**Kick-off memo: mini air compressor for airbrush users**

Model makers, nail artists and cake decorators work at a desk at home with an airbrush. They need a small mains air compressor that gives oil-free air and goes back on a shelf afterwards. We plan 20,000 a year, at a factory cost of no more than 6,000 yen each.

**Air.** It must deliver at least 10 litres a minute of free air at 0.2 MPa, and reach 0.35 MPa for thick paint. With the outlet shut, the hose must never see more than 0.5 MPa. The hose takes a G1/8 male thread. Sessions run up to 30 minutes without a break. The room air carries paint mist, which must stay out of the pump.

**Supply.** 100 V, 50 and 60 Hz, from two-blade outlets without an earth pin. Many outlets have a separate earth terminal beside them. Rated input is 100 W at either frequency. The safety standard is IEC 60335-1.

**Accessories.** Our regulator with moisture trap bleeds off surplus air. It hangs by its collar in a 40 mm hole, and a pull on the hose can load it with 50 N downwards. The user also needs somewhere to park an airbrush with a 12 mm body that tapers to the nose. The parking place must survive a 50 N sideways knock, and the parked hose must not lie on anything hot.

**Handling.** The user carries it in one hand and may snatch it up, so allow for twice its weight. It weighs 5 kg at most, without cord and accessories. For storage it fits a shelf space 310 mm long, 170 mm deep and 220 mm high, cord aside. It must not walk across a smooth desk while running.

Processes and suppliers are open. Please come back with a layout, the load cases and a verdict on each point above.

# The design

**What the air asks for**

At 0.35 MPa gauge the air is squeezed about 4.5 to 1, so the cylinder needs a volume ratio well above that. The 100 W input pulls the other way, since every extra cubic centimetre costs motor power.

A tank comes to mind first. One litre falling from 0.35 to 0.2 MPa gives 1.5 litres of free air, which is nine seconds of spraying. For that I would pay for a vessel and a pressure switch and lose the room under the body. The regulator already bleeds surplus air, so the pump runs continuously and feeds the hose directly.

A diaphragm pump is oil-free and cheap. With a 6 mm stroke it would need about 2,550 mm² for the sweep I want, and would load its bearing with over 1,000 N. A piston on a wrist pin needs a second bearing near the hot crown and a guided skirt, both without oil. I choose a rocking piston: rod and crown are one casting, and a flared cup seals while the piston tilts. It has fewer pieces than a piston on a pin, which the cost aim favours.

Bore is 40 mm and throw 6.1 mm, so the stroke is 12.2 mm and the sweep 15.3 cm³. A four-pole induction motor at 1,450 rpm makes that 22.2 litres a minute. I estimate the dead volume at 3.05 cm³, for a ratio of 6.0. A two-pole motor with half the stroke would keep that dead volume and drop to 3.5 to 1, too little. Halving the piston area instead would make the cup rub twice as fast.

At 0.2 MPa, re-expansion leaves about 22.2 × (1 − 0.2 × 2.0) = 13 litres a minute before leakage.

**Keeping a tilting piston tight**

The rod is 55.3 mm from eye to crown, and the cup's lip stands 4.6 mm higher. The greatest tilt is therefore asin(6.1/59.9) = 5.8°. The lip flares 11°, so its edge bears all round while its heel stays clear. The cup is filled PTFE, running in a hard-anodised aluminium sleeve. At top centre the retainer stands 0.8 mm below the valve plate; just off centre the tilt brings its rim to 0.54 mm.

The relief valve opens at 0.41 MPa, which makes the piston force 1,257 mm² × 0.41 = 515 N. The shaft carries it 28 mm outside the front bearing's centre: 515 × 28 / 170 mm³ = 85 MPa in a 12 mm section of C45, once every turn. Doubled for the notch effect of the bearing's press fit it is 170 MPa, against about 250 that C45 bears in endless bending, so the shaft holds.

The shaft runs right through the eccentric, so the force cannot rock the crank on its seat. This fixes the rod bearing. A 25 mm bore leaves 1.4 mm of metal on the thin side of the eccentric; with a 20 mm bore the shaft would break through.

Both valves are 0.1 mm spring-steel reeds. The outlet reed rolls onto a curved stop that limits its lift to 1.3 mm.

**A motor lying down, a cylinder standing up**

An upright motor loses at once: the body is 205 mm long, which nearly fills the 220 mm shelf before feet or handle. I lay the motor down and stand the cylinder over the crank end.

A frameless stator and rotor are bought as a set, which is cheaper than a finished motor with its own frame and bearings. The stator is pressed into the rear housing, and its free end is the spigot on which the crankcase slips. Both bearing walls are thus centred on the stack, which the 0.35 mm air gap needs. A set screw in a groove of the stack holds it when heat eases the press fit.

The housings are die-cast A380. The motor set alone weighs 2.1 kg. Iron would add about 0.7 kg in the barrel shell alone (149 cm³ × 4.5 g/cm³), and with walls, legs and head would pass 5 kg. At 20,000 a year the dies pay, and they give vents, legs and lugs for nothing. They ask for draft and 0.5 mm of stock on machined faces; bearing and stator seats are bored in one setting.

A seven-blade fan at the rear drives air through six windows in the bearing wall, over the windings and out of side slots. A cut-out in the windings opens at 130 °C. The crank chamber is closed off by a gasketed cover, and breathes only through felt under a snap-on cap.

**Four screws for the whole top**

Pressure under the head acts out to the O-ring groove, 70 mm across: about 1,580 N, or 400 N on each of four M4 screws. The same screws clamp sleeve, valve plate, head, both handle brackets and the accessory bracket, which saves parts and assembly time. O-rings are squeezed 25%.

Twice 5 kg is 100 N on the grip, 50 N a side. Each bracket is 6 mm rod, flattened where it is screwed down. At the washer's edge it sees 50 × 17.5 / 11.3 mm³ = 77 MPa. The pivot stands 6 mm to the rear of the middle between front and rear feet. The handle folds 80° each way, because upright the unit is 256 mm tall.

The regulator's bracket is 2 mm S355 sheet. With 50 N in the ring, its 17.5 mm neck sees 50 × 49 / 11.7 mm³ = 210 MPa at the head's edge, too much to ask of soft drawing sheet. The tail lies in a step of the head, so one screw is enough. The airbrush holder is cemented on a taper in its socket, with its tail pointing across the machine, so the hose hangs past the end of the hot head. A holder that turns would lay it on the head whenever the user forgot to swing it away.

**Mains without an earth pin**

The switch breaks one core, after a 3.15 A fuse; the plug fits either way round, so that core may be live or neutral. Switch, fuse and capacitor sit under a drawn steel hood on the rear housing. A separate 2.3 m earth lead runs from the housing to the outlet's earth terminal.

**Making and assembling**

Shaft, sleeve, cup and brass fittings are turned; the crank is sintered; reeds and sheet parts are stamped; fan, fan cover, cap, holder and its socket are injection-moulded. Bearings, fasteners, O-rings and electrics are catalogue items.

The rotor with its bearings goes into the crankcase, then the rear housing with stator, tie screws, fan and cover. The rod enters from the open end, and the crank, carrying its bearing, slips along the shaft into the rod's open eye. Sleeve, cup, retainer and inlet reed follow from above. The cup centres the rod before its pinch screw is tightened. Valve plate, head, fittings and brackets close the top. The holder is cemented in with a jig that sets its angle. End cover, filter, wiring, hood and feet finish it.

**Check against the memo**

- **10 litres a minute at 0.2 MPa:** about 13 calculated; to be tested.
- **0.35 MPa:** to be tested. The 6.0 ratio covers the 4.5 needed, but rests on small gaps.
- **0.5 MPa ceiling:** the valve is set to open at 0.41 MPa; pressure at full relief flow is to be tested.
- **G1/8 male:** met.
- **30 minutes:** to be tested.
- **Paint mist:** felt and gasket are in place; to be tested.
- **100 V, 100 W:** to be tested. I estimate 88 W at 50 Hz and 106 W at 60 Hz with the outlet shut. The standard allows a motor appliance of this size 20% over its rated input, 100 × 1.2 = 120 W, but cup friction is a guess and a wattmeter must settle it.
- **IEC 60335-1:** to be tested. The earth protects only if the user connects it. Basic insulation with such a lead is class 0I, usual for 100 V outlets without an earth pin; a tag at the lead's free end tells the user to connect it before plugging in.
- **Regulator:** the 40 mm hole is met, and the bracket bears 50 N at 210 MPa against a yield of 355. Tipping is to be tested: the pull makes 50 × 55 = 2.8 N m about the middles of the front feet, and the unit's 41 N, taken midway between the feet, 41 × 81 = 3.3 N m. The feet's width and suction are no sure help, so the front legs stand right behind the end cover, as near the ring as they can while leaving the cover and its screws free. With front feet 12 mm farther from the ring it would be 50 × 67 = 3.4 N m against 41 × 69 = 2.8, and the unit could tip.
- **Airbrush:** the 12 mm body fits, as the cradle's hollow narrows from 13.4 to 7.4 mm. I estimate 21 MPa in the ABS of socket and holder at 50 N, about half of yield: good for a knock when cold, not for a lasting load. The bracket brings heat from the head, which weakens ABS, so the knock must be tested after a 30-minute run; if the holder fails, it needs a more heat-resistant plastic. The cement keeps the hose clear of the head without the user's help, but the holder can't give way by turning. A knock on the cradle's nose also twists it by 50 × 18 = 0.9 N m, which I put at 26 MPa in the taper and 900 / (125 × 5) = 1.4 MPa in the cement. The socket passes this twist on to its 2 mm peg in the bracket: 900 / 5.8 = 155 N, or 49 MPa in shear, about twice what ABS bears. The screw's grip helps, but plastic creeps under it, so such a knock can shear the peg and turn the socket. The peg must grow to 4 mm, which brings it to 12 MPa; the model still has the thin one. A knock farther out, on the parked airbrush itself, twists it harder and is to be tested.
- **Carrying:** met; at 100 N the bracket sees 77 MPa, and soft C10 yields at about 180.
- **5 kg:** met, 4.2 kg.
- **Shelf:** met, 274 × 148 × 192 mm with the handle folded.
- **Walking:** four suction feet; to be tested.
- **6,000 yen:** not costed. The one-piece rod and crown, frameless motor and shared head screws serve it.

Three more weak spots stay open. There is no unloader, so the hose must be emptied before a restart; you must tell me whether users can be asked to do so, or else the head needs an unloader. The relief setting cannot be adjusted, so each valve must be shown to open above 0.35 MPa, and to pass the pump's full flow at no more than 0.5 MPa, before it is fitted. The tie screws may be tightened only to 1.5 N m, because I estimate 125 MPa at the lug roots, which yield at 160. A warm barrel grows more than its steel screws and adds to this, so the stress must be worked out hot, and the lugs thickened if it reaches yield.

Next:

1. Measure the input. The release waits for this.
2. Redraw the socket with a 4 mm peg, and the bracket's hole to suit. The release waits for this too.
3. Cost the parts, and settle the unloader and the lugs, also before release.

design.py (build123d, millimetres) builds the pieces and their assembly, and ends with product, the parts list, where each made piece names the folder of its shop programs. Its other words: bodies: what moves as one, the first standing still; joins: how the copies of a body hold; joints: a tree, each at 0 in the pose drawn; holds_by: the pair that keeps a setting, or hand, or load; flexible: thin and springy; stops: copies that meet at the end of a range; loops: pins that close a linkage; springs: their two ends; cables: drawn only; order: each copy with the way it comes from, and how far; show: about six seconds of the product at work; set: formed after fitting; along: threaded on before the wire is fixed; in_place: wound, tied or threaded where it sits; limbs: a latch, tab or flap that bends as part of its piece; yearly: how many are made in a year; spec: the ratings, loads, sizes and flows of such a product; tolerances: datums, sizes and fits that matter, by piece. Part 1 of 2:

FILE: design.py
"""Oil-free airbrush compressor: a 100 V induction motor drives a rocking piston, 40 bore x 12.2 stroke, 22 l/min swept, 0.4 MPa."""
import math
from functools import cache

from build123d import *


STOCK = 0.5  # on cast faces that are machined
M3_HOLE, M4_HOLE, M5_HOLE = 3.2, 4.5, 5.5
UP, DOWN = ((Align.CENTER, Align.CENTER, end) for end in (Align.MIN, Align.MAX))
SIDES = (-1, 1)

# Housings; x runs outward from the seam between them, z from the motor's axis
AXIS_Z, BARREL_R = 66, 50
FRONT_L, FRONT_VENT_X, FRONT_LUG_X, FRONT_LEG_X = 94.5, 20, 20, 85.5  # these legs stand right behind the end cover, against tipping
REAR_L, REAR_VENT_X, REAR_LUG_X, REAR_LEG_X = 100, 43.5, 49.5, 77.5
VENT_L, VENT_W, VENT_ZS = 17.5, 7.5, (-22.5, -13.5, 13.5, 22.5)
EAR_SPAN, EAR_R, EAR_L, EAR_ANGLE, EAR_HOLE = 76, 3.5, 14, 18, 3.4
LUG_W, LUG_ROOT, LUG_END, LUG_TIP, TIE_Y, SPOT_FACE = 9.5, 18.5, 9, 62, 57, 11
LEG_W, LEG_TIP, FOOT_Y, SOLE_Z, SOLE_T, LEG_SLOPE = 14.5, 58, 50, -49, 3, ((47, -33), (41, -27), (0, -27))
ROOM_R, WALL, FRONT_WALL_X, REAR_WALL_X, CHANNEL_L = 47.5, 3, 29, 62, 33.5
RIB_W, RIB_ANGLE, LUG_RIB_W, LUG_RIB_ANGLE, HUB_R, HUB_L, HUB_HOLE, SEAT_LEAD = 10, 55, 3, 8, 19.5, 12, 26, 0.6
WINDOWS, WINDOW_R, WINDOW_RING, COVER_THREAD = 6, 9.5, 32, 9

# End covers, intake and feet
GASKET_D, GASKET_T, REBATE_D, REBATE = 97.6, 1.5, 98, 1  # self-adhesive foam, squeezed by a third
COVER_T, GUARD_R, GUARD_T, GUARD_H, GUARD_EDGE = 1, 49.5, 2, 7.5, 5
GRILLE_R, GRILLE_ROWS, GRILLE_PITCH, GRILLE_SLOT = 34, 9, 7, 4
FILTER_X, FILTER_R, FILTER_TOP = 58.5, 16, 58
FILTER_BORE, FILTER_DEPTH, FILTER_PORT, BEAD_Z, BEAD_W, BEAD_GROOVE = 26, 8, 14, 5.5, 2, 27.4
CAP_T, CAP_TAB, CAP_TAB_R, CAP_HOLE, CAP_PITCH, CAP_RINGS = 2, 23, 6, 2, 5.2, (1, 6, 10)
FELT_D, FELT_T, SKIRT_L, SKIRT_T, SKIRT_PLAY, BEAD, FINGER_W, SLIT_W = 23, 4, 7.5, 1.2, 0.15, 0.6, 8, 1.2
FOOT_R, FOOT_H, FOOT_HUB_R, STEM_D, BARB_R, BARB_L = 24, 8, 7.5, 6, 4.2, 12

# Motor and shaft; x as in the product
STATOR_D, STATOR_FLATS, STATOR_BORE, STACK_X0, STACK_X1, COIL_L = 90, 84, 50, -8, 32, 17
KEY_X, KEY_W, KEY_R = 16, 5.2, 43.5  # a set screw stands in a groove of the stack, which it holds when heat has eased the fit
KEY = Rot(-90 - RIB_ANGLE, 0, 0) * Pos(KEY_X, 0, BARREL_R)
# Bore and depth: the stack is pressed into the rear housing, and its free end is the spigot on which the crankcase slips
FRONT_SEAT, REAR_SEAT = (STATOR_D + 0.04, 0.5 - STACK_X0), (STATOR_D - 0.1, STACK_X1)
MAIN_BEARING, ROD_BEARING = (12, 18.4, 32, 10), (25, 28.8, 37, 7)  # 6201 and 6805: bore, inner ring, outside, width
SEAT_D, BEARING_W = MAIN_BEARING[2:]
SHAFT_X0, SHAFT_X1, CRANK_X, WAVE_GAP = -68, 91, -48, 2
SHOULDER_X0, SHOULDER_X1 = BEARING_W - FRONT_WALL_X, REAR_WALL_X - WAVE_GAP - BEARING_W
ROTOR_BORE, ROTOR_SEAT_D, COLLAR_D, JOURNAL_D, CRANK_END_D, FAN_END_D, EASED = 17, 17.04, 18.4, 12.01, 9.98, 10.08, 0.05
FAN_X, FAN_L, FAN_R, FAN_H, FAN_BORE, FAN_BOSS_R, FAN_HUB_R, FAN_WALL = 73, 14, 45, 12, 10, 7.4, 17, 1.8
FAN_BLADES, BLADE_ROWS = 7, ((FAN_HUB_R - 2, 9, 2.8), (FAN_R + 4, 26, 1.4))  # radius, width and thickness along the axis
SHAFT_FLAT, CLIP_X, CLIP_D, CLIP_W = 4, FAN_X + FAN_L + 0.2, 8, 1.05  # flats from the axis; groove to DIN 6799
SHAFT_FLATS = ((SHAFT_X0, SHAFT_X0 + 11), (FAN_X, SHAFT_X1))

# Pump; z from the motor's axis
CYLINDER_X, NECK_R, FLANGE_HALF, FLANGE_T, DECK_Z = 52, 39, 45.5, 13, 68
BORE, THROW, SLEEVE_D, SLEEVE_Z, LEAD_IN, COLLAR_Z, THROAT_D = 40, 6.1, 47, 48.5, 0.4, 53, 42
SLEEVE_L, SLEEVE_OUT = DECK_Z - SLEEVE_Z, SLEEVE_D - 0.12
CRANK_T, CRANK_R, WEIGHT_R, WEIGHT_ANGLE, CRANK_BORE, SET_L, SET_HOLE, SET_SUNK = 11, 16, 28, 130, 10, 12, 6.5, 11
ECCENTRIC_D, ECCENTRIC_L, ECCENTRIC_LEAD, STEP_D, STEP_H = 25.006, 7.5, (0.25, 0.8), 28, 1  # k5 under its bearing
WEB_Z = ECCENTRIC_L + STEP_H
SET_Z = WEB_Z + CRANK_T / 2
EYE_D, EYE_W = ROD_BEARING[2:]
EYE_R, ROD_L, SHANK_W, CROWN_R, CROWN_T, CROWN_THREAD = 24, 55.3, 18, 18.5, 4, 8
PINCH_X, PINCH_W, PINCH_HALF, PINCH_SLIT, PINCH_THREAD = -21.5, 7, 13, 1, 8  # the screw pulls along the middle of the eye's wall, so the bearing stays round
SHANK_POCKET = ((23.5, 6), (38, 6), (50, 1.6))
CUP_R, CUP_HEEL_R, CUP_LIP, CUP_T, CUP_GAP, CUP_H, CUP_HOLE = BORE / 2 + 0.3, 19.4, 0.6, 1, 0.8, 4.6, 31
RETAINER_R, RETAINER_H, RECESS_R, RECESS, RIM_Z, RIDGE_R = 18.8, 5.8, 16, 1.8, CUP_T + 0.1, 17.2
PORT_D, INLET_X, INLET_ROOT, CLAMP_Y, REED_T, REED_W, LIFT = 5, 11.5, 4, 5.5, 0.1, 7, 8  # LIFT in degrees
OUTLET_X, REED_SCREW_X, REED_THREAD, PAD_W, PAD_H, POCKET_W, POCKET = -9, 11, 4.7, 11, 1.6, 7.6, 0.6
REED_Z = PAD_H - POCKET
STOP_T, STOP_FLAT, STOP_L, STOP_BEND_R, STOP_HEEL_R = 1, 5, 7.5, 80, 3.2  # the reed rolls onto a long curve
STOP_KNEE = STOP_FLAT + (STOP_BEND_R + STOP_T) * math.tan(math.radians(LIFT / 2))
SLEEVE_RING, HEAD_RING, RING_STRETCH = (41, 1.5), (64, 2), 1.01  # O-rings: bore, cord; each hugs its groove's inner wall
GROOVE_W, GROOVE_DEPTH = 1.4, 0.75  # times the cord

# Head; z from its underside
HEAD_HALF, PLATE_HALF, BULGE, PLATE_T, BASE_T, BOLT_SPAN = 44.5, 44.8, 6.5, 6, 6, 66
DOME_R, DOME_H, DOME_EDGE, BOSS_R, OUTLET_Z = 34.5, 25.5, 9, 11, 14
FIN_PITCH, FIN_TOP, FIN_ROOT, FIN_HALVES = 7.9, 27.5, 3.3, (24.5, 39.5, 41.5, 42.5, 43, 42.5, 41.5, 39.5, 24.5)
HEAD_Z = AXIS_Z + DECK_Z + PLATE_T
SHELF_Z = HEAD_Z + BASE_T
PIPE_D, PIPE_PITCH = 9.73, 0.907  # G1/8 to ISO 228 for the hose; Rp1/8 to ISO 7 in both bosses
PIPE_TAPER, GAUGE_L, PIPE_SUNK = 1 / 16, 4, 5.5  # R1/8 to ISO 7 is hand-tight at its gauge length, and wedges in a turn and a half more
NIPPLE_IN, NIPPLE_OUT, HEX_AF, HEX_L = 8, 8, 11, 7
UNDERCUT_D, UNDERCUT_W = 8.4, 1.5  # run-outs for the threading tool
NIPPLE_BORE, CHAMBER_R, BOSS_CORE_X, PLATE_CORE = 4.5, 31, 39, (26, 39)

# Relief valve, a preset cartridge in the second boss: 3.2 N of spring force on a contact circle of 3.2 lets go at 0.4 MPa
RELIEF_L, RELIEF_NOSE_D, RELIEF_BORE, RELIEF_VENT, RELIEF_KEY, RELIEF_KEY_L, RELIEF_PILOT = 18, 8, 5, 2.5, 5, 3.5, (5.1, 4.5)
RELIEF_PORT, SEAT_FLANGE, SEAT_L, SEAT_MOUTH, SEAT_TIGHT, BALL_D, BALL_LIFT = 2, 1.5, 3, 3.8, 0.03, 4.5, 0.6
SPRING_WIRE, SPRING_D, SPRING_COILS, SPRING_FREE, SPRING_L = 0.4, 4.5, 6, 12, 6
BALL_Z = SEAT_L - SEAT_MOUTH / 2 + BALL_D / math.sqrt(2)
SPRING_Z = BALL_Z + math.sqrt(BALL_D**2 - (SPRING_D - 2 * SPRING_WIRE) ** 2) / 2
RELIEF_DEPTH = SPRING_Z + SPRING_L

# Handle
WIRE_D, FLAT_L, EYE_END, EYE_CORNER, RIVET_HOLE, FRICTION_GAP = 6, 12.5, 6, 5.5, 4.2, 0.7
FLAT_T, FLAT_W, ROUND_FROM = 0.4 * WIRE_D, 1.96 * WIRE_D, FLAT_L - EYE_END + 1.2 * WIRE_D
ARM_X, ARM_Z, ARM_BEND = 21, 27, 7
HANDLE_H, HANDLE_LEAN, GRIP_D, GRIP_START, RIVET_HEAD = 77.5, 3, 9.5, 30, (8.5, 1.4)
HANDLE_HALF, HANDLE_KNEE, HANDLE_BEND, HANDLE_FOLD = 41, 21, 14, 80  # folded, it stays clear of switch and fins
STOP_PIN_D, STOP_PIN_L, STOP_PIN_HOLE, STOP_PIN_R = 2.5, 4, 2.48, 5
NOTCH_W = STOP_PIN_D + 0.5
NOTCH_ANGLE = HANDLE_FOLD - math.degrees((NOTCH_W - STOP_PIN_D) / 2 / STOP_PIN_R)
HANDLE_Y = BOLT_SPAN / 2 - FLAT_T

# Ring bracket and airbrush holder; x and y from the cylinder's axis
RING_AT, RING_R, RING_HOLE, RING_T, TRAY_W, TRAY_END = (-88.5, BOLT_SPAN / 2), 25.5, 40, 2, 44, -49
TAIL_XS, TAIL_YS, TAIL_PLAY = (-41.7, -26.5), (25.5, 43), 0.3  # the tail lies in a step of the head
RING_DROP, RING_BEND = 11, 2  # cranked down, so that the regulator hangs clear of the hose
HOLDER_AT, SOCKET_H, SOCKET_R, SOCKET_WEB, SOCKET_RIB, SOCKET_COLLAR = (-54, BOLT_SPAN / 2), 20.5, 7, (14.6, 2.8), (3.2, 18), (18.5, 18.5, 3)
POST_W, POST_WEB, POST_RIB, POST_RIB_T, POST_H = 14, 2.2, 7.5, 4.5, 21
CRADLE_TILT, CRADLE_NOSE, CRADLE_HOOD, CRADLE_FORK, CRADLE_TAIL, CRADLE_RADII, CRADLE_WALL = 27, -20, -7, 6, 17, (5.6, 7.9, 8.6), 1.9
CRADLE = Pos(0, 0, POST_H) * Rot(0, 90 - CRADLE_TILT, 0)
PEG_X, PEG_D, PILOT_D, PILOT_L, PILOT_BOSS_R, RIB_TAPER = -5.8, 2, 2.3, 8.2, 3.2, 5
SWIVEL_D, SWIVEL_L, SWIVEL_TAPER, SWIVEL_ROOM = 10.5, 10.5, 1 / 10, 1.2

# Switch box and wiring; z from the motor's axis
BOX_X, BOX_L, BOX_W, BOX_TOP, BOX_EAVES, BOX_ROOF, BOX_EDGE, BOX_T = 57.5, 82, 45, 90, 82, 23, 5, 0.8
TAB_ANGLE, TAB_TIP, TAB_END, BOX_LIP = RIB_ANGLE, 35, 25, 1.5
SWITCH_X, SWITCH_CUT, ROCKER_SWING, BUSH_Z, BUSH_HOLE, CORD_D = 25, (19.2, 13), 28, 62, 12, 7
LABEL_L, LABEL_H, LABEL_T, LABEL_Z = 65, 31, 0.2, 63
CAPACITOR, CAPACITOR_X, MOUNT_X, MOUNT_TOP = (38, 18, 28), 47.5, 23, 57
SWITCH_TABS, CAPACITOR_TABS, LEAD_X, LEAD_HOLE = (3.5, -3.5), (5, -5), 55, 8
FUSE_D, FUSE_L = 6, 26  # tied to the capacitor's side
FUSE_AT = (CAPACITOR_X - FUSE_L / 2, -(CAPACITOR[1] + FUSE_D) / 2, AXIS_Z + MOUNT_TOP + CAPACITOR[2] / 2)
EARTH_BOSSES, EARTH_R, EARTH_THREAD = ((85, 52, -15), (24, 52, -15)), 4.5, 9  # for terminal and cable clamp, on the far side
EARTH_LUG_T, EARTH_LUG_L, EARTH_LEAD_D, CLAMP_T, CLAMP_REACH = 0.8, 16, 3, 1, 8
TAG_L, TAG_W, TAG_WRAP = 25, 15, 6
EARTH_WASHER, BOX_WASHER, TIE_WASHER, HEAD_WASHER = (4.3, 8, 0.5), (5.3, 10, 0.6), (5.1, 9.2, 1.2), (4.1, 7, 1.2)
PLUG_AT, PLUG_L, BLADE_PITCH = Location((208, 89, 7.5), (0, 0, 12)), 46, 12.7  # JIS C 8303


def turned(*corners):
    """A solid about Z from (radius, z) corners."""
    with BuildPart() as part:
        with BuildSketch(Plane.XZ):
            Polygon(*corners)
        revolve()
    return part.part


def drafted(outline, height, angle, edge=0):
    """A prism on XY that narrows as it rises, with its top edge rounded."""
    with BuildPart() as part:
        extrude(outline, height, dir=(0, 0, 1))
        draft(part.faces().sort_by(Axis.Z)[1:-1], Plane.XY, angle)
        if edge:
            fillet(part.edges().group_by(Axis.Z)[-1], edge)
    return part.part


def dome(radius, height, edge, angle=2):
    with BuildPart() as part:
        Cone(radius, radius - height * math.tan(math.radians(angle)), height, align=UP)
        fillet(part.edges().sort_by(Axis.Z)[-1], edge)
    return part.part


def rounded(width, height, radius):
    with BuildSketch() as outline:
        RectangleRounded(width, height, radius)
    return outline.sketch


def along_x(x, y=0, z=0, way=1):
    """A place whose Z points along X, or against it."""
    return Location((x, y, z), (0, 90 * way, 0))


def along_y(x, y, z, way=1):
    return Location((x, y, z), (-90 * way, 0, 0))


def square(span, x=0):
    return [(x + i * span / 2, j * span / 2) for i in SIDES for j in SIDES]


def polar(radius, angle):
    return radius * math.cos(math.radians(angle)), radius * math.sin(math.radians(angle))


def radial(x, radius, side):
    """The place of a switch box screw on the barrel."""
    return Rot(side * (TAB_ANGLE - 90), 0, 0) * Pos(x, 0, radius)


def ear_outlines():
    with BuildSketch() as ear:
        reach = EAR_SPAN / math.sqrt(2)
        Polygon(polar(BARREL_R - 2, -EAR_ANGLE), (reach + 1.3 * EAR_R, 0), polar(BARREL_R - 2, EAR_ANGLE))
        fillet(ear.vertices().sort_by(Axis.X)[-1], EAR_R)
    with BuildSketch() as ears:
        with PolarLocations(0, 4, 45):
            add(ear.sketch)
    return ears.sketch


def end_outline():
    """The barrel's end with its four screw ears."""
    with BuildSketch() as outline:
        Circle(BARREL_R)
        add(ear_outlines())
        fillet([v for v in outline.vertices() if abs(v.Y) > 1 and math.hypot(v.X, v.Y) < BARREL_R + 1], 4)
    return outline.sketch


def bulged_square(half):
    with BuildSketch() as outline:
        with BuildLine():
            for angle in range(0, 360, 90):
                corner = (half - BULGE) * math.sqrt(2)
                ThreePointArc(polar(corner, angle - 45), polar(half, angle), polar(corner, angle + 45))
        make_face()
        fillet(outline.vertices(), 4)
    return outline.sketch


def side_radius(half):
    return ((half - BULGE) ** 2 + BULGE**2) / (2 * BULGE)


@cache
def motor_room(wall_x, windows):
    """The hollow from the seam to the bearing wall. Ribs carry the stator, and air passes between them; a narrow pair backs each tie lug."""
    depth, angle = wall_x + STOCK, 1.3
    growth = 2 * depth * math.tan(math.radians(angle))
    root = Location((STATOR_D / 2 - STOCK + 4, 0, depth + 1), (180, 0, 0))
    rib, lug_rib = (root * drafted(rounded(8 + growth, width + growth, 1 + growth / 2), depth + 2, angle) for width in (RIB_W, LUG_RIB_W))
    with BuildPart() as room:
        add(dome(ROOM_R, depth, 1.5, angle))
        add([Rot(Z=90 * side + way * RIB_ANGLE) * rib for side in SIDES for way in SIDES], mode=Mode.SUBTRACT)
        add([Rot(Z=90 * side + way * LUG_RIB_ANGLE) * lug_rib for side in SIDES for way in SIDES], mode=Mode.SUBTRACT)
        add(turned((SEAT_D / 2 - 0.3, depth - HUB_L), (HUB_R, depth - HUB_L), (HUB_R + 0.6, depth - 1), (HUB_R + 1.6, depth), (SEAT_D / 2 - 0.9, depth)), mode=Mode.SUBTRACT)
        with Locations((0, 0, depth)):
            Cylinder(SEAT_D / 2, STOCK, align=DOWN, mode=Mode.SUBTRACT)
        with Locations((0, 0, wall_x)):
            Cone(HUB_HOLE / 2, HUB_HOLE / 2 - 0.3, WALL + STOCK, align=UP)
        if windows:
            with Locations((0, 0, depth)), PolarLocations(WINDOW_RING, windows):
                Cone(WINDOW_R, WINDOW_R - 0.3, WALL, align=UP)
    return along_x(-STOCK) * room.part


def end_room(wall_x, length):
    """The hollow beyond the bearing wall, for crank or fan."""
    return along_x(length, way=-1) * dome(ROOM_R, length - wall_x - WALL, 1.5, 1.5)


@cache
def neck_room():
    """The hollow of flange and neck, between the screw bosses and the collar that seats the sleeve."""
    floor, collar = DECK_Z - FLANGE_T + 3.5, SLEEVE_D / 2 + WALL
    with BuildSketch() as mouth:
        add(bulged_square(FLANGE_HALF - 3))
        with Locations(*square(BOLT_SPAN + 1)):
            Circle(5.2, mode=Mode.SUBTRACT)
        fillet([v for v in mouth.vertices() if max(abs(v.X), abs(v.Y)) > 36 and min(abs(v.X), abs(v.Y)) < 33], 1.5)
    with BuildPart() as room:
        add(turned((0, COLLAR_Z), (collar, COLLAR_Z), (collar + 1.2, 30), (NECK_R - WALL - 1.2, 30), (NECK_R - WALL, floor), (0, floor)))
        add(Location((0, 0, DECK_Z + STOCK), (180, 0, 0)) * drafted(mouth.sketch, DECK_Z + STOCK - floor, 3))
        Cylinder(BARREL_R, 2 * FLANGE_HALF, rotation=(0, 90, 0), mode=Mode.SUBTRACT)
        add(turned((0, 39), (THROAT_D / 2 - 0.5, 39), (THROAT_D / 2, SLEEVE_Z + STOCK), (SLEEVE_D / 2 - 0.7, SLEEVE_Z + STOCK), (SLEEVE_D / 2 - 0.3, COLLAR_Z), (0, COLLAR_Z)))
    return Pos(CYLINDER_X, 0, 0) * room.part


def legs():
    """Two open-topped channels that reach out from under the barrel."""
    sole, tall = SOLE_Z - FOOT_Y * math.tan(math.radians(1)), 30
    with BuildPart() as part:
        add(along_y(0, 0, sole + tall / 2) * drafted(rounded(LEG_W + 2, tall, 2), LEG_TIP, 1))
        add(along_y(0, LEG_TIP, SOLE_Z + SOLE_T + tall / 2 - 0.2, -1) * drafted(rounded(LEG_W - 3.6, tall, 2), CHANNEL_L, 1.5, 0.8), mode=Mode.SUBTRACT)
        with BuildSketch(Plane.YZ):
            Polygon((0, sole - 1), (LEG_TIP, sole - 1), (LEG_TIP, SOLE_Z + 4.5), *LEG_SLOPE)
        extrude(amount=LEG_W, both=True, mode=Mode.INTERSECT)
        mirror(about=Plane.XZ)
    return part.part

def barrel(length, lug_x, leg_x, vent_x):
    """The outside that both housings share: barrel, cover ears, tie lugs, legs and vents."""
    vent = drafted(rounded(VENT_L, VENT_W, 3), 14, 3)
    with BuildPart() as part:
        with BuildSketch(Plane.YZ.offset(length)):
            add(ear_outlines())
        extrude(amount=-2 * EAR_L)
        add(along_x(length - EAR_L) * turned((0, -6), (BARREL_R - 4, -6), (BARREL_R + 8, 0), (BARREL_R + 8, EAR_L), (0, EAR_L)), mode=Mode.INTERSECT)
        add(along_x(0) * turned((0, -STOCK), (BARREL_R - 1, -STOCK), (BARREL_R, STOCK), (BARREL_R, length), (0, length)))
        for side in SIDES:
            loft([along_y(lug_x, side * y, 0, side) * rounded(w, h, 1.2).face() for y, w, h in ((BARREL_R - 2, LUG_W + 0.7, LUG_ROOT), (LUG_TIP, LUG_W, LUG_END))])
        add(Pos(leg_x, 0, 0) * legs())
        add([along_y(vent_x, side * BARREL_R, z, -side) * vent for side in SIDES for z in VENT_ZS], mode=Mode.SUBTRACT)
    return part.part


def housing(outside, length, seat, wall_x, leg_x, windows):
    """Hollows a housing, and cuts its seam, stator and bearing seats with their 30 degree lead-ins, cover threads and foot holes."""
    with BuildPart() as part:
        add(outside)
        add(motor_room(wall_x, windows), mode=Mode.SUBTRACT)
        add(end_room(wall_x, length), mode=Mode.SUBTRACT)
        split(bisect_by=Plane.YZ)
        for x, bore, depth in ((0, *seat), (wall_x - HUB_L, SEAT_D, HUB_L)):
            add(along_x(x) * turned((0, 0), (bore / 2 + SEAT_LEAD, 0), (bore / 2, SEAT_LEAD * math.sqrt(3)), (bore / 2, depth), (0, depth)), mode=Mode.SUBTRACT)
        with Locations(*[along_x(length, y, z) for y, z in square(EAR_SPAN)]):
            Hole(1.5, COVER_THREAD)
        with Locations(*[(leg_x, side * FOOT_Y, SOLE_Z) for side in SIDES]):
            Hole(STEM_D / 2, SOLE_T + 1)
    return part.part

def crankcase_outside():
    with BuildPart() as flange:
        extrude(bulged_square(FLANGE_HALF), DECK_Z + STOCK)
        with BuildSketch(Plane.YZ):
            under = DECK_Z - FLANGE_T
            Polygon((-BARREL_R, under), (0, under - 0.9), (BARREL_R, under), (BARREL_R, DECK_Z + 1), (-BARREL_R, DECK_Z + 1))
        extrude(amount=BARREL_R, both=True, mode=Mode.INTERSECT)
    with BuildPart() as part:
        add(barrel(FRONT_L, FRONT_LUG_X, FRONT_LEG_X, FRONT_VENT_X))
        with Locations((CYLINDER_X, 0, 0)):
            Cylinder(NECK_R, DECK_Z, align=UP)
        fillet(part.edges(Select.NEW), 1.2)
        add(Pos(CYLINDER_X, 0, 0) * flange.part)
        boss, bore = along_y(FILTER_X, FILTER_TOP, 0), FILTER_BORE / 2
        add(boss * turned((0, -14), (FILTER_R + 0.4, -14), (FILTER_R, 0), (0, 0)))
        fillet(part.edges(Select.NEW), 0.8)
        add(boss * turned((0, -14), (FILTER_PORT / 2 - 0.5, -14), (FILTER_PORT / 2, STOCK - FILTER_DEPTH), (bore - 0.8, STOCK - FILTER_DEPTH), (bore - 0.3, 0), (0, 0)), mode=Mode.SUBTRACT)
    return part.part


def make_crankcase():
    with BuildPart() as part:
        add(housing(crankcase_outside(), FRONT_L, FRONT_SEAT, FRONT_WALL_X, FRONT_LEG_X, 0))
        add(neck_room(), mode=Mode.SUBTRACT)
        split(bisect_by=Plane.XY.offset(DECK_Z), keep=Keep.BOTTOM)
        with Locations((CYLINDER_X, 0, DECK_Z)):
            Hole(SLEEVE_D / 2, SLEEVE_L)
            with Locations(*square(BOLT_SPAN)):
                Hole(2, FLANGE_T + 1)
        with Locations(*[along_x(FRONT_LUG_X, side * TIE_Y) for side in SIDES]):
            Hole(2.5, LUG_W)
        with Locations(along_x(FRONT_L)):
            Hole(REBATE_D / 2, REBATE)
        with Locations(along_y(FILTER_X, FILTER_TOP, 0)):
            Hole(FILTER_BORE / 2, FILTER_DEPTH)
            with Locations((0, 0, -BEAD_Z)):
                Cylinder(BEAD_GROOVE / 2, BEAD_W, align=DOWN, mode=Mode.SUBTRACT)
    return part.part


def rear_outside():
    with BuildPart() as part:
        add(barrel(REAR_L, REAR_LUG_X, REAR_LEG_X, REAR_VENT_X))
        with Locations((MOUNT_X, 0, 0)):
            Cylinder(4, MOUNT_TOP, align=UP)  # post for the capacitor
        with Locations(*[along_y(*boss) for boss in EARTH_BOSSES]):
            Cone(EARTH_R + 0.4, EARTH_R, 8, align=DOWN)
    return part.part


def make_rear_housing():
    with BuildPart() as part:
        add(housing(rear_outside(), REAR_L, REAR_SEAT, REAR_WALL_X, REAR_LEG_X, WINDOWS))
        with Locations(*[along_x(REAR_LUG_X + LUG_W / 2, side * TIE_Y) for side in SIDES]):
            Hole(M5_HOLE / 2, LUG_W + 1)
            Cylinder(SPOT_FACE / 2, 2, align=UP, mode=Mode.SUBTRACT)
        with Locations(*[radial(BOX_X, BARREL_R, side) for side in SIDES]):
            Hole(2.5, 9)
        with Locations((MOUNT_X, 0, MOUNT_TOP)):
            Hole(2, 12)
        with Locations((LEAD_X, 0, BARREL_R)):
            Hole(LEAD_HOLE / 2, 6)
        with Locations(*[along_y(*boss) for boss in EARTH_BOSSES]):
            Hole(2, EARTH_THREAD)
        with Locations(KEY):
            Hole(2.5, BARREL_R - KEY_R)
    return part.part


def make_end_cover():
    with BuildPart() as part:
        extrude(end_outline(), COVER_T)
        with Locations(*square(EAR_SPAN)):
            Hole(EAR_HOLE / 2)
    return part.part


def make_gasket():
    with BuildPart() as part:
        Cylinder(GASKET_D / 2, GASKET_T, align=UP)
    return part.part


def guard_room():
    return dome(GUARD_R - GUARD_T, GUARD_H - GUARD_T, GUARD_EDGE - GUARD_T)


def make_fan_cover():
    with BuildPart() as part:
        extrude(end_outline(), GUARD_T)
        add(dome(GUARD_R, GUARD_H, GUARD_EDGE))
        add(guard_room(), mode=Mode.SUBTRACT)
        with Locations(*square(EAR_SPAN)):
            Hole(EAR_HOLE / 2)
        with BuildSketch(Plane.XY.offset(GUARD_H)):
            for row in GridLocations(0, GRILLE_PITCH, 1, GRILLE_ROWS).local_locations:
                reach = math.sqrt(GRILLE_R**2 - row.position.Y**2)
                with Locations(row), GridLocations(reach + GRILLE_PITCH - GRILLE_SLOT, 0, 2, 1):
                    SlotOverall(reach, GRILLE_SLOT)
        extrude(amount=-GUARD_T, mode=Mode.SUBTRACT)
    return part.part


def shaft_profile():
    """(radius, x) from the crank's end to the fan's. Crank, bearings, rotor and fan each stop on a shoulder, and the way to each press fit is eased."""
    crank, journal, seat, collar, fan, groove = (d / 2 for d in (CRANK_END_D, JOURNAL_D, ROTOR_SEAT_D, COLLAR_D, FAN_END_D, CLIP_D))
    return [(crank - 0.5, SHAFT_X0), (crank, SHAFT_X0 + 0.5), (crank, CRANK_X),
            (journal - EASED, CRANK_X), (journal - EASED, -FRONT_WALL_X - 2), (journal, -FRONT_WALL_X - 1), (journal, SHOULDER_X0),
            (seat - 0.3, SHOULDER_X0), (seat - EASED, SHOULDER_X0 + 1), (seat - EASED, STACK_X0 - 1), (seat, STACK_X0), (seat, STACK_X1),
            (collar, STACK_X1), (collar, SHOULDER_X1 - 1), (collar - 0.7, SHOULDER_X1),
            (journal, SHOULDER_X1), (journal, REAR_WALL_X - 1), (journal - EASED, REAR_WALL_X), (journal - EASED, FAN_X),
            (fan, FAN_X), (fan, CLIP_X), (groove, CLIP_X), (groove, CLIP_X + CLIP_W), (fan, CLIP_X + CLIP_W), (fan, SHAFT_X1 - 0.5), (fan - 0.5, SHAFT_X1)]


def make_shaft():
    with BuildPart() as part:
        add(along_x(0) * turned((0, SHAFT_X0), *shaft_profile(), (0, SHAFT_X1)))
        for start, end in SHAFT_FLATS:
            with Locations(((start + end) / 2, 0, SHAFT_FLAT)):
                Box(end - start, JOURNAL_D, 2, align=UP, mode=Mode.SUBTRACT)
    return part.part


def under_blades():
    """The wedges between the middle of each blade and the fan's face toward the motor."""
    with BuildPart() as wedge:
        for radius, width, thickness in BLADE_ROWS:
            half = width / 2 * FAN_H / (FAN_H - thickness)
            with BuildSketch(Plane.YZ.offset(radius)):
                Polygon((-half, 0), (half + 1, 0), (half, FAN_H))
        loft()
    return [place * wedge.part for place in PolarLocations(0, FAN_BLADES)]


def fan_room():
    inner, depth = FAN_HUB_R - FAN_WALL, FAN_H - FAN_WALL
    with BuildPart() as room:
        add(turned((FAN_BOSS_R - 0.2, 0), (inner, 0), (inner - 0.2, depth), (FAN_BOSS_R, depth)))
        fillet(room.edges().group_by(Axis.Z)[-1], 0.8)
    return room.part


def make_fan():
    """An axial fan with the barrel as its shroud: twisted right-hand blades drive the air from the grille through the bearing wall's windows."""
    with BuildPart() as blade:
        for radius, width, thickness in BLADE_ROWS:
            with BuildSketch(Plane.YZ.offset(radius)):
                Polygon((-width / 2, 0), (width / 2, FAN_H - thickness), (width / 2, FAN_H), (-width / 2, thickness))
        loft()
        Cylinder(FAN_R, 3 * FAN_H, mode=Mode.INTERSECT)
    with BuildPart() as part:
        add(under_blades())
        Cone(FAN_HUB_R + 0.2, FAN_HUB_R + 0.35, FAN_H, align=UP, mode=Mode.INTERSECT)  # under the blades the hub's draft is reversed
        add(dome(FAN_HUB_R, FAN_H + 0.4, 0.3, 0.7))
        with PolarLocations(0, FAN_BLADES):
            add(blade.part)
        Cylinder(FAN_BOSS_R - 0.3, FAN_L, align=UP)
        add(fan_room(), mode=Mode.SUBTRACT)
        with BuildSketch() as bore:
            Circle(FAN_BORE / 2)
            with Locations((SHAFT_FLAT + 1, 0)):
                Rectangle(2, FAN_BORE, mode=Mode.SUBTRACT)
        with Locations(*[Location((0, 0, FAN_L / 2), (turn, 0, 0)) for turn in (0, 180)]):
            add(drafted(bore.sketch, FAN_L / 2, -0.6), mode=Mode.SUBTRACT)
    return part.part


def crank_outline():
    with BuildSketch() as outline:
        Circle(WEIGHT_R)
        Polygon((0, 0), *[polar(3 * WEIGHT_R, 180 + side * WEIGHT_ANGLE / 2) for side in SIDES], mode=Mode.INTERSECT)
        with Locations((THROW, 0)):
            Circle(CRANK_R)
        fillet([v for v in outline.vertices() if abs(v.Y) > 1], 2)
    return outline.sketch


def eccentric_profile():
    r, (lead, lead_l) = ECCENTRIC_D / 2, ECCENTRIC_LEAD
    return [(r - lead, 0), (r, lead_l), (r, ECCENTRIC_L)]


def make_crank():
    """An eccentric with its counterweight. The shaft runs right through, and the set screw draws the loaded side of the bore onto it."""
    with BuildPart() as part:
        with Locations((THROW, 0, 0)):
            add(turned((0, 0), *eccentric_profile(), (STEP_D / 2, ECCENTRIC_L), (STEP_D / 2 + 0.2, WEB_Z), (0, WEB_Z)))
        extrude(Pos(0, 0, WEB_Z) * crank_outline(), CRANK_T)
        Hole(CRANK_BORE / 2)
        with Locations(along_x(-WEIGHT_R, 0, SET_Z, -1)):
            CounterBoreHole(3, SET_HOLE / 2, SET_SUNK, WEIGHT_R)
    return part.part


def rod_casting():
    """Eye, ribbed shank and piston crown in one, parted on its middle plane."""
    with BuildSketch() as outline:
        Circle(EYE_R)
        with Locations((ROD_L / 2 - 1, 0)):
            Rectangle(ROD_L - 2, SHANK_W)
        fillet([v for v in outline.vertices() if 0 < v.X < EYE_R], 8)
        with Locations((PINCH_X / 2, 0)):
            RectangleRounded(PINCH_W - PINCH_X, 2 * (PINCH_HALF + STOCK), 1)
    with BuildSketch() as pocket:
        Polygon(*[(x, -y) for x, y in SHANK_POCKET], *SHANK_POCKET[::-1])
        fillet(pocket.vertices(), 2)
    with BuildPart() as part:
        add(Pos(ROD_L - CROWN_T / 2 + STOCK / 2, 0, 0) * drafted(rounded(CROWN_T + 1.5, 2 * CROWN_R + 4, 1), CROWN_R + 1, 1.5))
        Cylinder(CROWN_R, 3 * ROD_L, rotation=(0, 90, 0), mode=Mode.INTERSECT)
        add(drafted(outline.sketch, EYE_W / 2, 3))
        Cone(EYE_D / 2 - 0.7, EYE_D / 2 - 0.3, EYE_W / 2, align=UP, mode=Mode.SUBTRACT)
        add(Location((0, 0, EYE_W / 2), (180, 0, 0)) * drafted(pocket.sketch, 2.5, 6, 0.8), mode=Mode.SUBTRACT)
        mirror(about=Plane.XY)
    return part.part


def make_rod():
    with BuildPart() as part:
        add(rod_casting())
        split(bisect_by=Plane.YZ.offset(ROD_L), keep=Keep.BOTTOM)
        Hole(EYE_D / 2)
        with Locations((PINCH_X, 0, 0)):
            Box(EYE_R, PINCH_SLIT, EYE_W, mode=Mode.SUBTRACT)
        with Locations(along_y(PINCH_X, PINCH_HALF, 0)):
            Cylinder(PINCH_W / 2 + 0.25, EYE_R - PINCH_HALF, align=UP, mode=Mode.SUBTRACT)
            Hole(M3_HOLE / 2, PINCH_HALF)
            Hole(1.5, PINCH_HALF + PINCH_THREAD)
        for side in SIDES:
            with Locations(along_x(ROD_L, 0, side * INLET_X)):
                Hole(PORT_D / 2, CROWN_T + 1)
            with Locations(along_x(ROD_L, side * CLAMP_Y)):
                Hole(1.5, CROWN_THREAD)
    return part.part


def cup_inside():
    """(radius, z) from the lip's edge to the hole."""
    root = CUP_HEEL_R + (CUP_R - CUP_HEEL_R) * CUP_T / CUP_H
    return [(CUP_R - CUP_LIP, CUP_H), (root - CUP_LIP, CUP_T), (CUP_HOLE / 2, CUP_T)]


def make_cup_seal():
    """The lip flares by more than the piston tilts, so its edge bears on the bore all round, and the pressure inside spreads it as it wears."""
    return turned((CUP_HOLE / 2, 0), (CUP_HEEL_R, 0), (CUP_R, CUP_H), *cup_inside())


def retainer_casting():
    """The spigot seats on the crown, and a narrow ridge squeezes the cup's flange by a fifth."""
    spigot, floor = CUP_HOLE / 2 - 0.15, RETAINER_H - RECESS + STOCK
    ridge = [(RIDGE_R - 0.5, RIM_Z), (RIDGE_R - 0.2, CUP_GAP), (RIDGE_R + 0.2, CUP_GAP), (RIDGE_R + 0.5, RIM_Z)]
    return turned((0, 0), (spigot - 0.1, 0), (spigot, RIM_Z), *ridge, (RETAINER_R, RIM_Z), (RETAINER_R - 0.3, RETAINER_H), (RECESS_R - 0.3, RETAINER_H), (RECESS_R - 0.6, floor), (0, floor))


def make_retainer():
    with BuildPart() as part:
        add(retainer_casting())
        with Locations((0, 0, RETAINER_H)):
            Hole(RECESS_R, RECESS)
        with GridLocations(2 * INLET_X, 0, 2, 1):
            Hole(PORT_D / 2)
        with GridLocations(0, 2 * CLAMP_Y, 1, 2):
            Hole(M3_HOLE / 2)
    return part.part


def make_inlet_reed():
    with BuildPart() as part:
        with BuildSketch() as cross:
            SlotCenterToCenter(2 * INLET_X, REED_W)
            SlotCenterToCenter(2 * CLAMP_Y, 6, rotation=90)
            fillet(cross.vertices().sort_by_distance((0, 0, 0))[:4], 1)
            with GridLocations(0, 2 * CLAMP_Y, 1, 2):
                Circle(M3_HOLE / 2, mode=Mode.SUBTRACT)
        extrude(amount=REED_T)
    return part.part


def sleeve_bore():
    """(radius, z) from the top, where the cup goes in heel first."""
    return [(BORE / 2 + LEAD_IN, SLEEVE_L), (BORE / 2, SLEEVE_L - 3 * LEAD_IN), (BORE / 2, 0)]


def make_sleeve():
    outer = SLEEVE_OUT / 2
    return turned(*sleeve_bore(), (outer - 0.3, 0), (outer, 0.3), (outer, SLEEVE_L))


def plate_room():
    inner, outer = PLATE_CORE
    with BuildPart() as room:
        add(turned((inner, -STOCK), (outer, -STOCK), (outer - 0.5, 2), (inner + 0.5, 2)))
        fillet(room.edges().group_by(Axis.Z)[-1], 1)
    return room.part


def reed_place(width):
    with BuildSketch() as outline, Locations(((OUTLET_X + REED_SCREW_X) / 2, 0)):
        SlotCenterToCenter(REED_SCREW_X - OUTLET_X, width)
    return outline.sketch


def valve_plate_casting():
    with BuildPart() as part:
        add(Pos(0, 0, -STOCK) * drafted(bulged_square(PLATE_HALF), PLATE_T + 2 * STOCK, 2))
        add(Pos(0, 0, PLATE_T) * drafted(reed_place(PAD_W + 2 * STOCK), PAD_H, 5))
        add(plate_room(), mode=Mode.SUBTRACT)
    return part.part


def make_valve_plate():
    """The reed lies in a pocket on a raised pad, so that its screw hole stays blind."""
    with BuildPart() as part:
        Box(3 * HEAD_HALF, 3 * HEAD_HALF, PLATE_T, align=UP)
        extrude(reed_place(PAD_W), PLATE_T + PAD_H)
        add(valve_plate_casting(), mode=Mode.INTERSECT)
        for (bore, cord), z in ((SLEEVE_RING, 0), (HEAD_RING, PLATE_T)):
            with BuildSketch(Plane.XY.offset(z)):
                Circle(RING_STRETCH * bore / 2 + GROOVE_W * cord)
                Circle(RING_STRETCH * bore / 2, mode=Mode.SUBTRACT)
            extrude(amount=GROOVE_DEPTH * cord, both=True, mode=Mode.SUBTRACT)
        extrude(Pos(0, 0, PLATE_T + REED_Z) * reed_place(POCKET_W), POCKET, mode=Mode.SUBTRACT)
        with Locations((REED_SCREW_X, 0, PLATE_T + REED_Z)):
            Hole(1.5, REED_THREAD)
        for places, d in ((square(BOLT_SPAN), M4_HOLE), ([(OUTLET_X, 0)], PORT_D)):
            with Locations(*places):
                Hole(d / 2)
    return part.part


def reed_outline():
    """A tongue that points along -X from its screw hole."""
    with BuildSketch() as outline:
        with Locations(((OUTLET_X - REED_SCREW_X) / 2, 0)):
            SlotCenterToCenter(REED_SCREW_X - OUTLET_X, REED_W)
        Circle(M3_HOLE / 2, mode=Mode.SUBTRACT)
    return outline.sketch


def make_outlet_reed():
    with BuildPart() as part:
        extrude(reed_outline(), REED_T)
    return part.part


def make_reed_stop():
    with BuildPart() as part:
        with BuildLine(Plane.XZ) as middle:
            heel = Line((REED_W / 2, STOP_T / 2), (-STOP_FLAT, STOP_T / 2))
            bend = JernArc(heel @ 1, heel % 1, STOP_BEND_R + STOP_T / 2, -LIFT)
            PolarLine(bend @ 1, STOP_L, 180 - LIFT)
        with BuildSketch(Plane.YZ.offset(REED_W / 2)), Locations((0, STOP_T / 2)):
            Rectangle(REED_W, STOP_T)
        sweep(path=middle.line)
        fillet(part.edges().filter_by(Axis.Z).group_by(Axis.X)[-1], STOP_HEEL_R)
        Hole(M3_HOLE / 2)
    return part.part


def head_room():
    """The discharge chamber, and the cores under both bosses."""
    with BuildPart() as room:
        add(dome(CHAMBER_R, DOME_H - WALL + STOCK, DOME_EDGE - WALL, 2.5))
        with GridLocations(2 * BOSS_CORE_X, 0, 2, 1):
            add(drafted(rounded(5, 17, 2), 7, 3, 1))
    return Pos(0, 0, -STOCK) * room.part

def head_outside():
    span = (len(FIN_HALVES) - 1) * FIN_PITCH
    with BuildPart() as part:
        with BuildSketch(Plane.YZ):
            with BuildLine():
                Polyline((-BOSS_R, OUTLET_Z), (-BOSS_R - 0.5, 1), (BOSS_R + 0.5, 1), (BOSS_R, OUTLET_Z))
                ThreePointArc((BOSS_R, OUTLET_Z), (0, OUTLET_Z + BOSS_R - 0.4), (-BOSS_R, OUTLET_Z))
            make_face()
        extrude(amount=HEAD_HALF + 1, both=True)
        Box(3 * HEAD_HALF, 3 * HEAD_HALF, 2 * BASE_T)
        add(Pos(0, 0, -STOCK) * drafted(bulged_square(HEAD_HALF), FIN_TOP, 1.2), mode=Mode.INTERSECT)
        with Locations((TAIL_XS[1] + TAIL_PLAY, TAIL_YS[0] - TAIL_PLAY, BASE_T)):
            Box(HEAD_HALF, HEAD_HALF, RING_T, align=(Align.MAX, Align.MIN, Align.MAX), mode=Mode.SUBTRACT)
        add(dome(DOME_R, DOME_H, DOME_EDGE))
        with Locations((0, 0, BASE_T)):
            add([Pos(i * FIN_PITCH - span / 2, 0) * drafted(rounded(FIN_ROOT, 2 * half, 1.6), FIN_TOP - BASE_T, 2, 0.7) for i, half in enumerate(FIN_HALVES)])
            add(drafted(rounded(span + 2, FIN_ROOT, 1), FIN_TOP - BASE_T - 0.8, 2))
            add(drafted(rounded(span + 1, 2 * FIN_HALVES[0] - 6, 1), 13, 2))  # fills the narrow wedges between dome and end fins
    return part.part


def make_head():
    with BuildPart() as part:
        add(head_outside())
        add(head_room(), mode=Mode.SUBTRACT)
        split(bisect_by=Plane.XY)
        with Locations(*square(BOLT_SPAN)):
            Hole(M4_HOLE / 2)
        with Locations(along_x(0, 0, OUTLET_Z)):
            Hole(PIPE_D / 2)
    return part.part


def pipe_major(depth, taper):
    return PIPE_D + (depth - GAUGE_L) * taper


def pipe_end(length, taper):
    """(radius, depth) along a male pipe thread, from its chamfered tip."""
    tip = pipe_major(0.7, taper) / 2
    return [(tip - 0.7, 0), (tip, 0.7), (pipe_major(length, taper) / 2, length)]

def relief_outside():
    start, nose = RELIEF_L - PIPE_SUNK, RELIEF_NOSE_D / 2
    return [(nose, 0), (nose, start), *[(r, start + z) for r, z in pipe_end(PIPE_SUNK, PIPE_TAPER)[1:]]]


def make_relief_body():
    """An R1/8 socket plug that vents through its hexagon. The spring stands on the floor of its bore, so nothing can alter the setting."""
    with BuildPart() as part:
        add(turned((0, 0), *relief_outside(), (0, RELIEF_L)))
        Hole(RELIEF_BORE / 2, RELIEF_DEPTH)
        with Locations((0, 0, RELIEF_L)):
            CounterBoreHole(RELIEF_VENT / 2, RELIEF_PILOT[0] / 2, RELIEF_PILOT[1])
        with BuildSketch(Plane.XY.offset(RELIEF_L)):
            RegularPolygon(RELIEF_KEY / 2, 6, major_radius=False)
        extrude(amount=-RELIEF_KEY_L, mode=Mode.SUBTRACT)
    return part.part


def seat_outside():
    spigot, flange = (RELIEF_BORE + SEAT_TIGHT) / 2, RELIEF_NOSE_D / 2 - 0.5
    return [(spigot - 0.15, SEAT_L), (spigot, SEAT_L - 0.4), (spigot, 0), (flange, 0), (flange, -SEAT_FLANGE)]


def make_relief_seat():
    """A 90 degree cone for the ball. It is pressed into the body up to its flange, and the air's pressure holds it there."""
    with BuildPart() as part:
        add(turned((0, SEAT_L), *seat_outside(), (0, -SEAT_FLANGE)))
        with Locations((0, 0, SEAT_L)):
            CounterSinkHole(RELIEF_PORT / 2, SEAT_MOUTH / 2, counter_sink_angle=90)
    return part.part


def make_relief_spring():
    return make_ring(SPRING_D - 2 * SPRING_WIRE, SPRING_D, SPRING_L)


def nipple_end(length, taper=0):
    """(radius, depth) from the tip to the chamfer of the hexagon."""
    flat = HEX_AF / 2 - 0.1
    return [*pipe_end(length, taper), (flat, length), (flat + 1.2, length + 0.7)]


def make_nipple():
    """Taper R1/8 in the head, where it wedges tight with the hexagon standing off; parallel G1/8 for the hose."""
    end = NIPPLE_IN + HEX_L + NIPPLE_OUT
    with BuildPart() as part:
        with BuildSketch():
            RegularPolygon(HEX_AF / 2, 6, major_radius=False)
        extrude(amount=end)
        add(turned((0, 0), *nipple_end(NIPPLE_IN, PIPE_TAPER), *[(r, end - z) for r, z in nipple_end(NIPPLE_OUT)[::-1]], (0, end)), mode=Mode.INTERSECT)
        with Locations((0, 0, NIPPLE_IN - UNDERCUT_W), (0, 0, NIPPLE_IN + HEX_L)):
            add(make_ring(UNDERCUT_D, HEX_AF, UNDERCUT_W), mode=Mode.SUBTRACT)
        Hole(NIPPLE_BORE / 2)
    return part.part


def flattened_end(hole):
    """A rod's end, pressed flat and pierced at the origin; the rod runs on along +X."""
    with BuildPart() as part:
        with BuildSketch(Plane.YZ.offset(-EYE_END)):
            Rectangle(FLAT_W, FLAT_T)
        extrude(amount=FLAT_L)
        fillet(part.edges().filter_by(Axis.Z).group_by(Axis.X)[0], EYE_CORNER)
        with BuildSketch(Plane.YZ.offset(FLAT_L - EYE_END)):
            Rectangle(FLAT_W, FLAT_T)
        with BuildSketch(Plane.YZ.offset(ROUND_FROM)):
            Circle(WIRE_D / 2)
        loft()
        Hole(hole / 2)
    return part.part


def bent_rod(path, d):
    with BuildPart() as part:
        with BuildSketch(Plane(path @ 0, z_dir=path % 0)):
            Circle(d / 2)
        sweep(path=path)
    return part.part


def make_handle_bracket():
    with BuildLine() as path:
        FilletPolyline((ROUND_FROM, 0, 0), (ARM_X, 0, 0), (ARM_X, 0, ARM_Z - ROUND_FROM), radius=ARM_BEND)
    with BuildPart() as part:
        add(bent_rod(path.wire(), WIRE_D))
        add(flattened_end(M4_HOLE))
        add(Plane((ARM_X, 0, ARM_Z), x_dir=(0, 0, -1), z_dir=(0, 1, 0)) * flattened_end(RIVET_HOLE))
        with Locations(along_y(ARM_X, 0, ARM_Z - STOP_PIN_R)):
            Hole(STOP_PIN_HOLE / 2)
    return part.part


def handle_path():
    leg = [(HANDLE_Y, ROUND_FROM), (HANDLE_Y, HANDLE_KNEE), (HANDLE_HALF, HANDLE_H)]
    with BuildLine() as path:
        FilletPolyline(*[(0, -y, z) for y, z in leg], *[(0, y, z) for y, z in leg[::-1]], radius=HANDLE_BEND)
    return path.wire()


@cache
def make_handle():
    """Each eye is notched round its lower half; the ends of the notch meet the bracket's stop pin."""
    with BuildPart() as eye:
        add(flattened_end(RIVET_HOLE))
        with BuildSketch():
            with BuildLine(mode=Mode.PRIVATE):
                track = CenterArc((0, 0), STOP_PIN_R, 180 - NOTCH_ANGLE, 2 * NOTCH_ANGLE)
            SlotArc(track, NOTCH_W)
        extrude(amount=FLAT_T, both=True, mode=Mode.SUBTRACT)
    with BuildPart() as part:
        add(bent_rod(handle_path(), WIRE_D))
        for side in SIDES:
            add(Plane((0, side * HANDLE_Y, 0), x_dir=(0, 0, 1), z_dir=(0, 1, 0)) * eye.part)
    return part.part


def make_grip():
    bare = (GRIP_START - ROUND_FROM) / handle_path().length
    path = handle_path().trim(bare, 1 - bare)
    with BuildPart() as part:
        with BuildSketch(Plane(path @ 0, z_dir=path % 0)):
            Circle(GRIP_D / 2)
            Circle(WIRE_D / 2, mode=Mode.SUBTRACT)
        sweep(path=path)
    return part.part


def ring_outline(longer=0):
    """The bracket from above; its flat blank has a longer tail."""
    (x, y), (near, far), end = RING_AT, TAIL_YS, TAIL_XS[1] + longer
    front, back = y - TRAY_W / 2, y + TRAY_W / 2
    with BuildSketch() as plate:
        Polygon((x, front), (TRAY_END, front), (TRAY_END, near), (end, near), (end, far), (TRAY_END, far), (TRAY_END, back), (x, back))
        fillet([v for v in plate.vertices() if v.X > x + 1], 2)
        with Locations(RING_AT):
            Circle(RING_R)
        fillet([v for v in plate.vertices() if x < v.X < x + RING_R - 1], 15)
        for hole_x, d in ((x, RING_HOLE), (longer - BOLT_SPAN / 2, M4_HOLE), (HOLDER_AT[0], M3_HOLE), (HOLDER_AT[0] + PEG_X, PEG_D + 0.3)):
            with Locations((hole_x, y)):
                Circle(d / 2, mode=Mode.SUBTRACT)
    return plate.sketch


def make_ring_bracket():
    """Its tail lies in a step of the head, which keeps it from turning about the one screw."""
    radius, low = RING_BEND + RING_T / 2, RING_T / 2
    start, riser = RING_AT[0] - RING_R - 1, TAIL_XS[0] - radius
    with BuildPart() as part:
        with BuildLine(Plane.XZ) as middle:
            FilletPolyline((start, low), (riser, low), (riser, low + RING_DROP), (0, low + RING_DROP), radius=radius)
        with BuildSketch(Plane.YZ.offset(start)), Locations((RING_AT[1], low)):
            Rectangle(3 * RING_R, RING_T)
        sweep(path=middle.line)
        extrude(ring_outline(), 2 * RING_DROP, both=True, mode=Mode.INTERSECT)
    return part.part


def swivel_pin(short=0):
    """A self-holding taper through the socket's top face, with room to wedge deeper or higher as the mouldings vary."""
    top, tip = SWIVEL_ROOM, short - SWIVEL_L
    return turned((0, top), *[((SWIVEL_D + z * SWIVEL_TAPER) / 2, z) for z in (top, tip)], (0, tip - 0.2))


def make_holder_socket():
    """A ribbed tube under a square collar, pegged and screwed on the ring bracket; the origin is on its top."""
    length, width, thickness = SOCKET_COLLAR
    floor = -SWIVEL_L - 2
    with BuildPart() as part:
        with Locations(Rot(180, 0, 0)):
            add(drafted(rounded(length, width, 2), thickness, 1.5, 0.8))
            add(drafted(rounded(*SOCKET_WEB, 0.6), SOCKET_H, 0.6))
            with GridLocations(2 * PILOT_BOSS_R, 0, 2, 1):
                add(drafted(rounded(*SOCKET_RIB, 0.6), SOCKET_H, 0.6))
        add(turned((0, 0), (SOCKET_R, 0), (SOCKET_R - 0.4, floor), (PILOT_BOSS_R + 0.2, floor), (PILOT_BOSS_R, -SOCKET_H), (0, -SOCKET_H)))
        add(swivel_pin(), mode=Mode.SUBTRACT)
        with Locations((0, 0, -SOCKET_H)):
            Hole(PILOT_D / 2, PILOT_L)
            with Locations((PEG_X, 0)):
                Cylinder(PEG_D / 2, RING_T, align=DOWN)
    return part.part


def cradle_form(inset):
    """The cradle's cone about Z; inset CRADLE_WALL is its hollow."""
    return turned((0, CRADLE_NOSE), *[(r - inset, z) for r, z in zip(CRADLE_RADII, (CRADLE_NOSE, CRADLE_HOOD, CRADLE_TAIL))], (0, CRADLE_TAIL))


def make_holder():
    """A slanted cradle, closed round the airbrush's nose and forked at its tail. Its cross-ribbed post is cemented in the socket, with the tail turned clear of the head."""
    with BuildSketch() as side:
        Polygon((10, CRADLE_NOSE - 1), (10, CRADLE_FORK), (4, CRADLE_TAIL), (-6, CRADLE_TAIL), (-4.5, CRADLE_HOOD + 1), (-10, CRADLE_HOOD), (-10, CRADLE_NOSE - 1))
        fillet(side.vertices().group_by(Axis.Y)[-1], 6)
    with BuildPart() as cradle:
        add(along_y(0, 0, -0.1, -1) * drafted(side.sketch, 10, 1))
        mirror(about=Plane.XZ)
        add(cradle_form(0), mode=Mode.INTERSECT)
    with BuildPart() as ribs:
        with BuildSketch(Plane.XZ):
            Polygon((-POST_W / 2, -POST_H), (POST_W / 2, -POST_H), (POST_W / 2, POST_H), (-POST_W / 2, POST_H - 7))
        extrude(amount=-POST_WEB / 2)
        add(along_y(0, 0, -2) * drafted(rounded(POST_RIB_T, 2 * POST_H, 0.4), POST_RIB + 2, 0.7))
        split(bisect_by=Plane(Location((0, POST_RIB, 0), (90 + RIB_TAPER, 0, 0))))
        mirror(about=Plane.XZ)
    with BuildPart() as part:
        with Locations((0, 0, SWIVEL_ROOM)):
            Cylinder(POST_W, 2 * POST_H, align=UP)
        add(swivel_pin(SWIVEL_ROOM))
        add(ribs.part, mode=Mode.INTERSECT)
        add(CRADLE * cradle.part)
        add(CRADLE * cradle_form(CRADLE_WALL), mode=Mode.SUBTRACT)
    return part.part
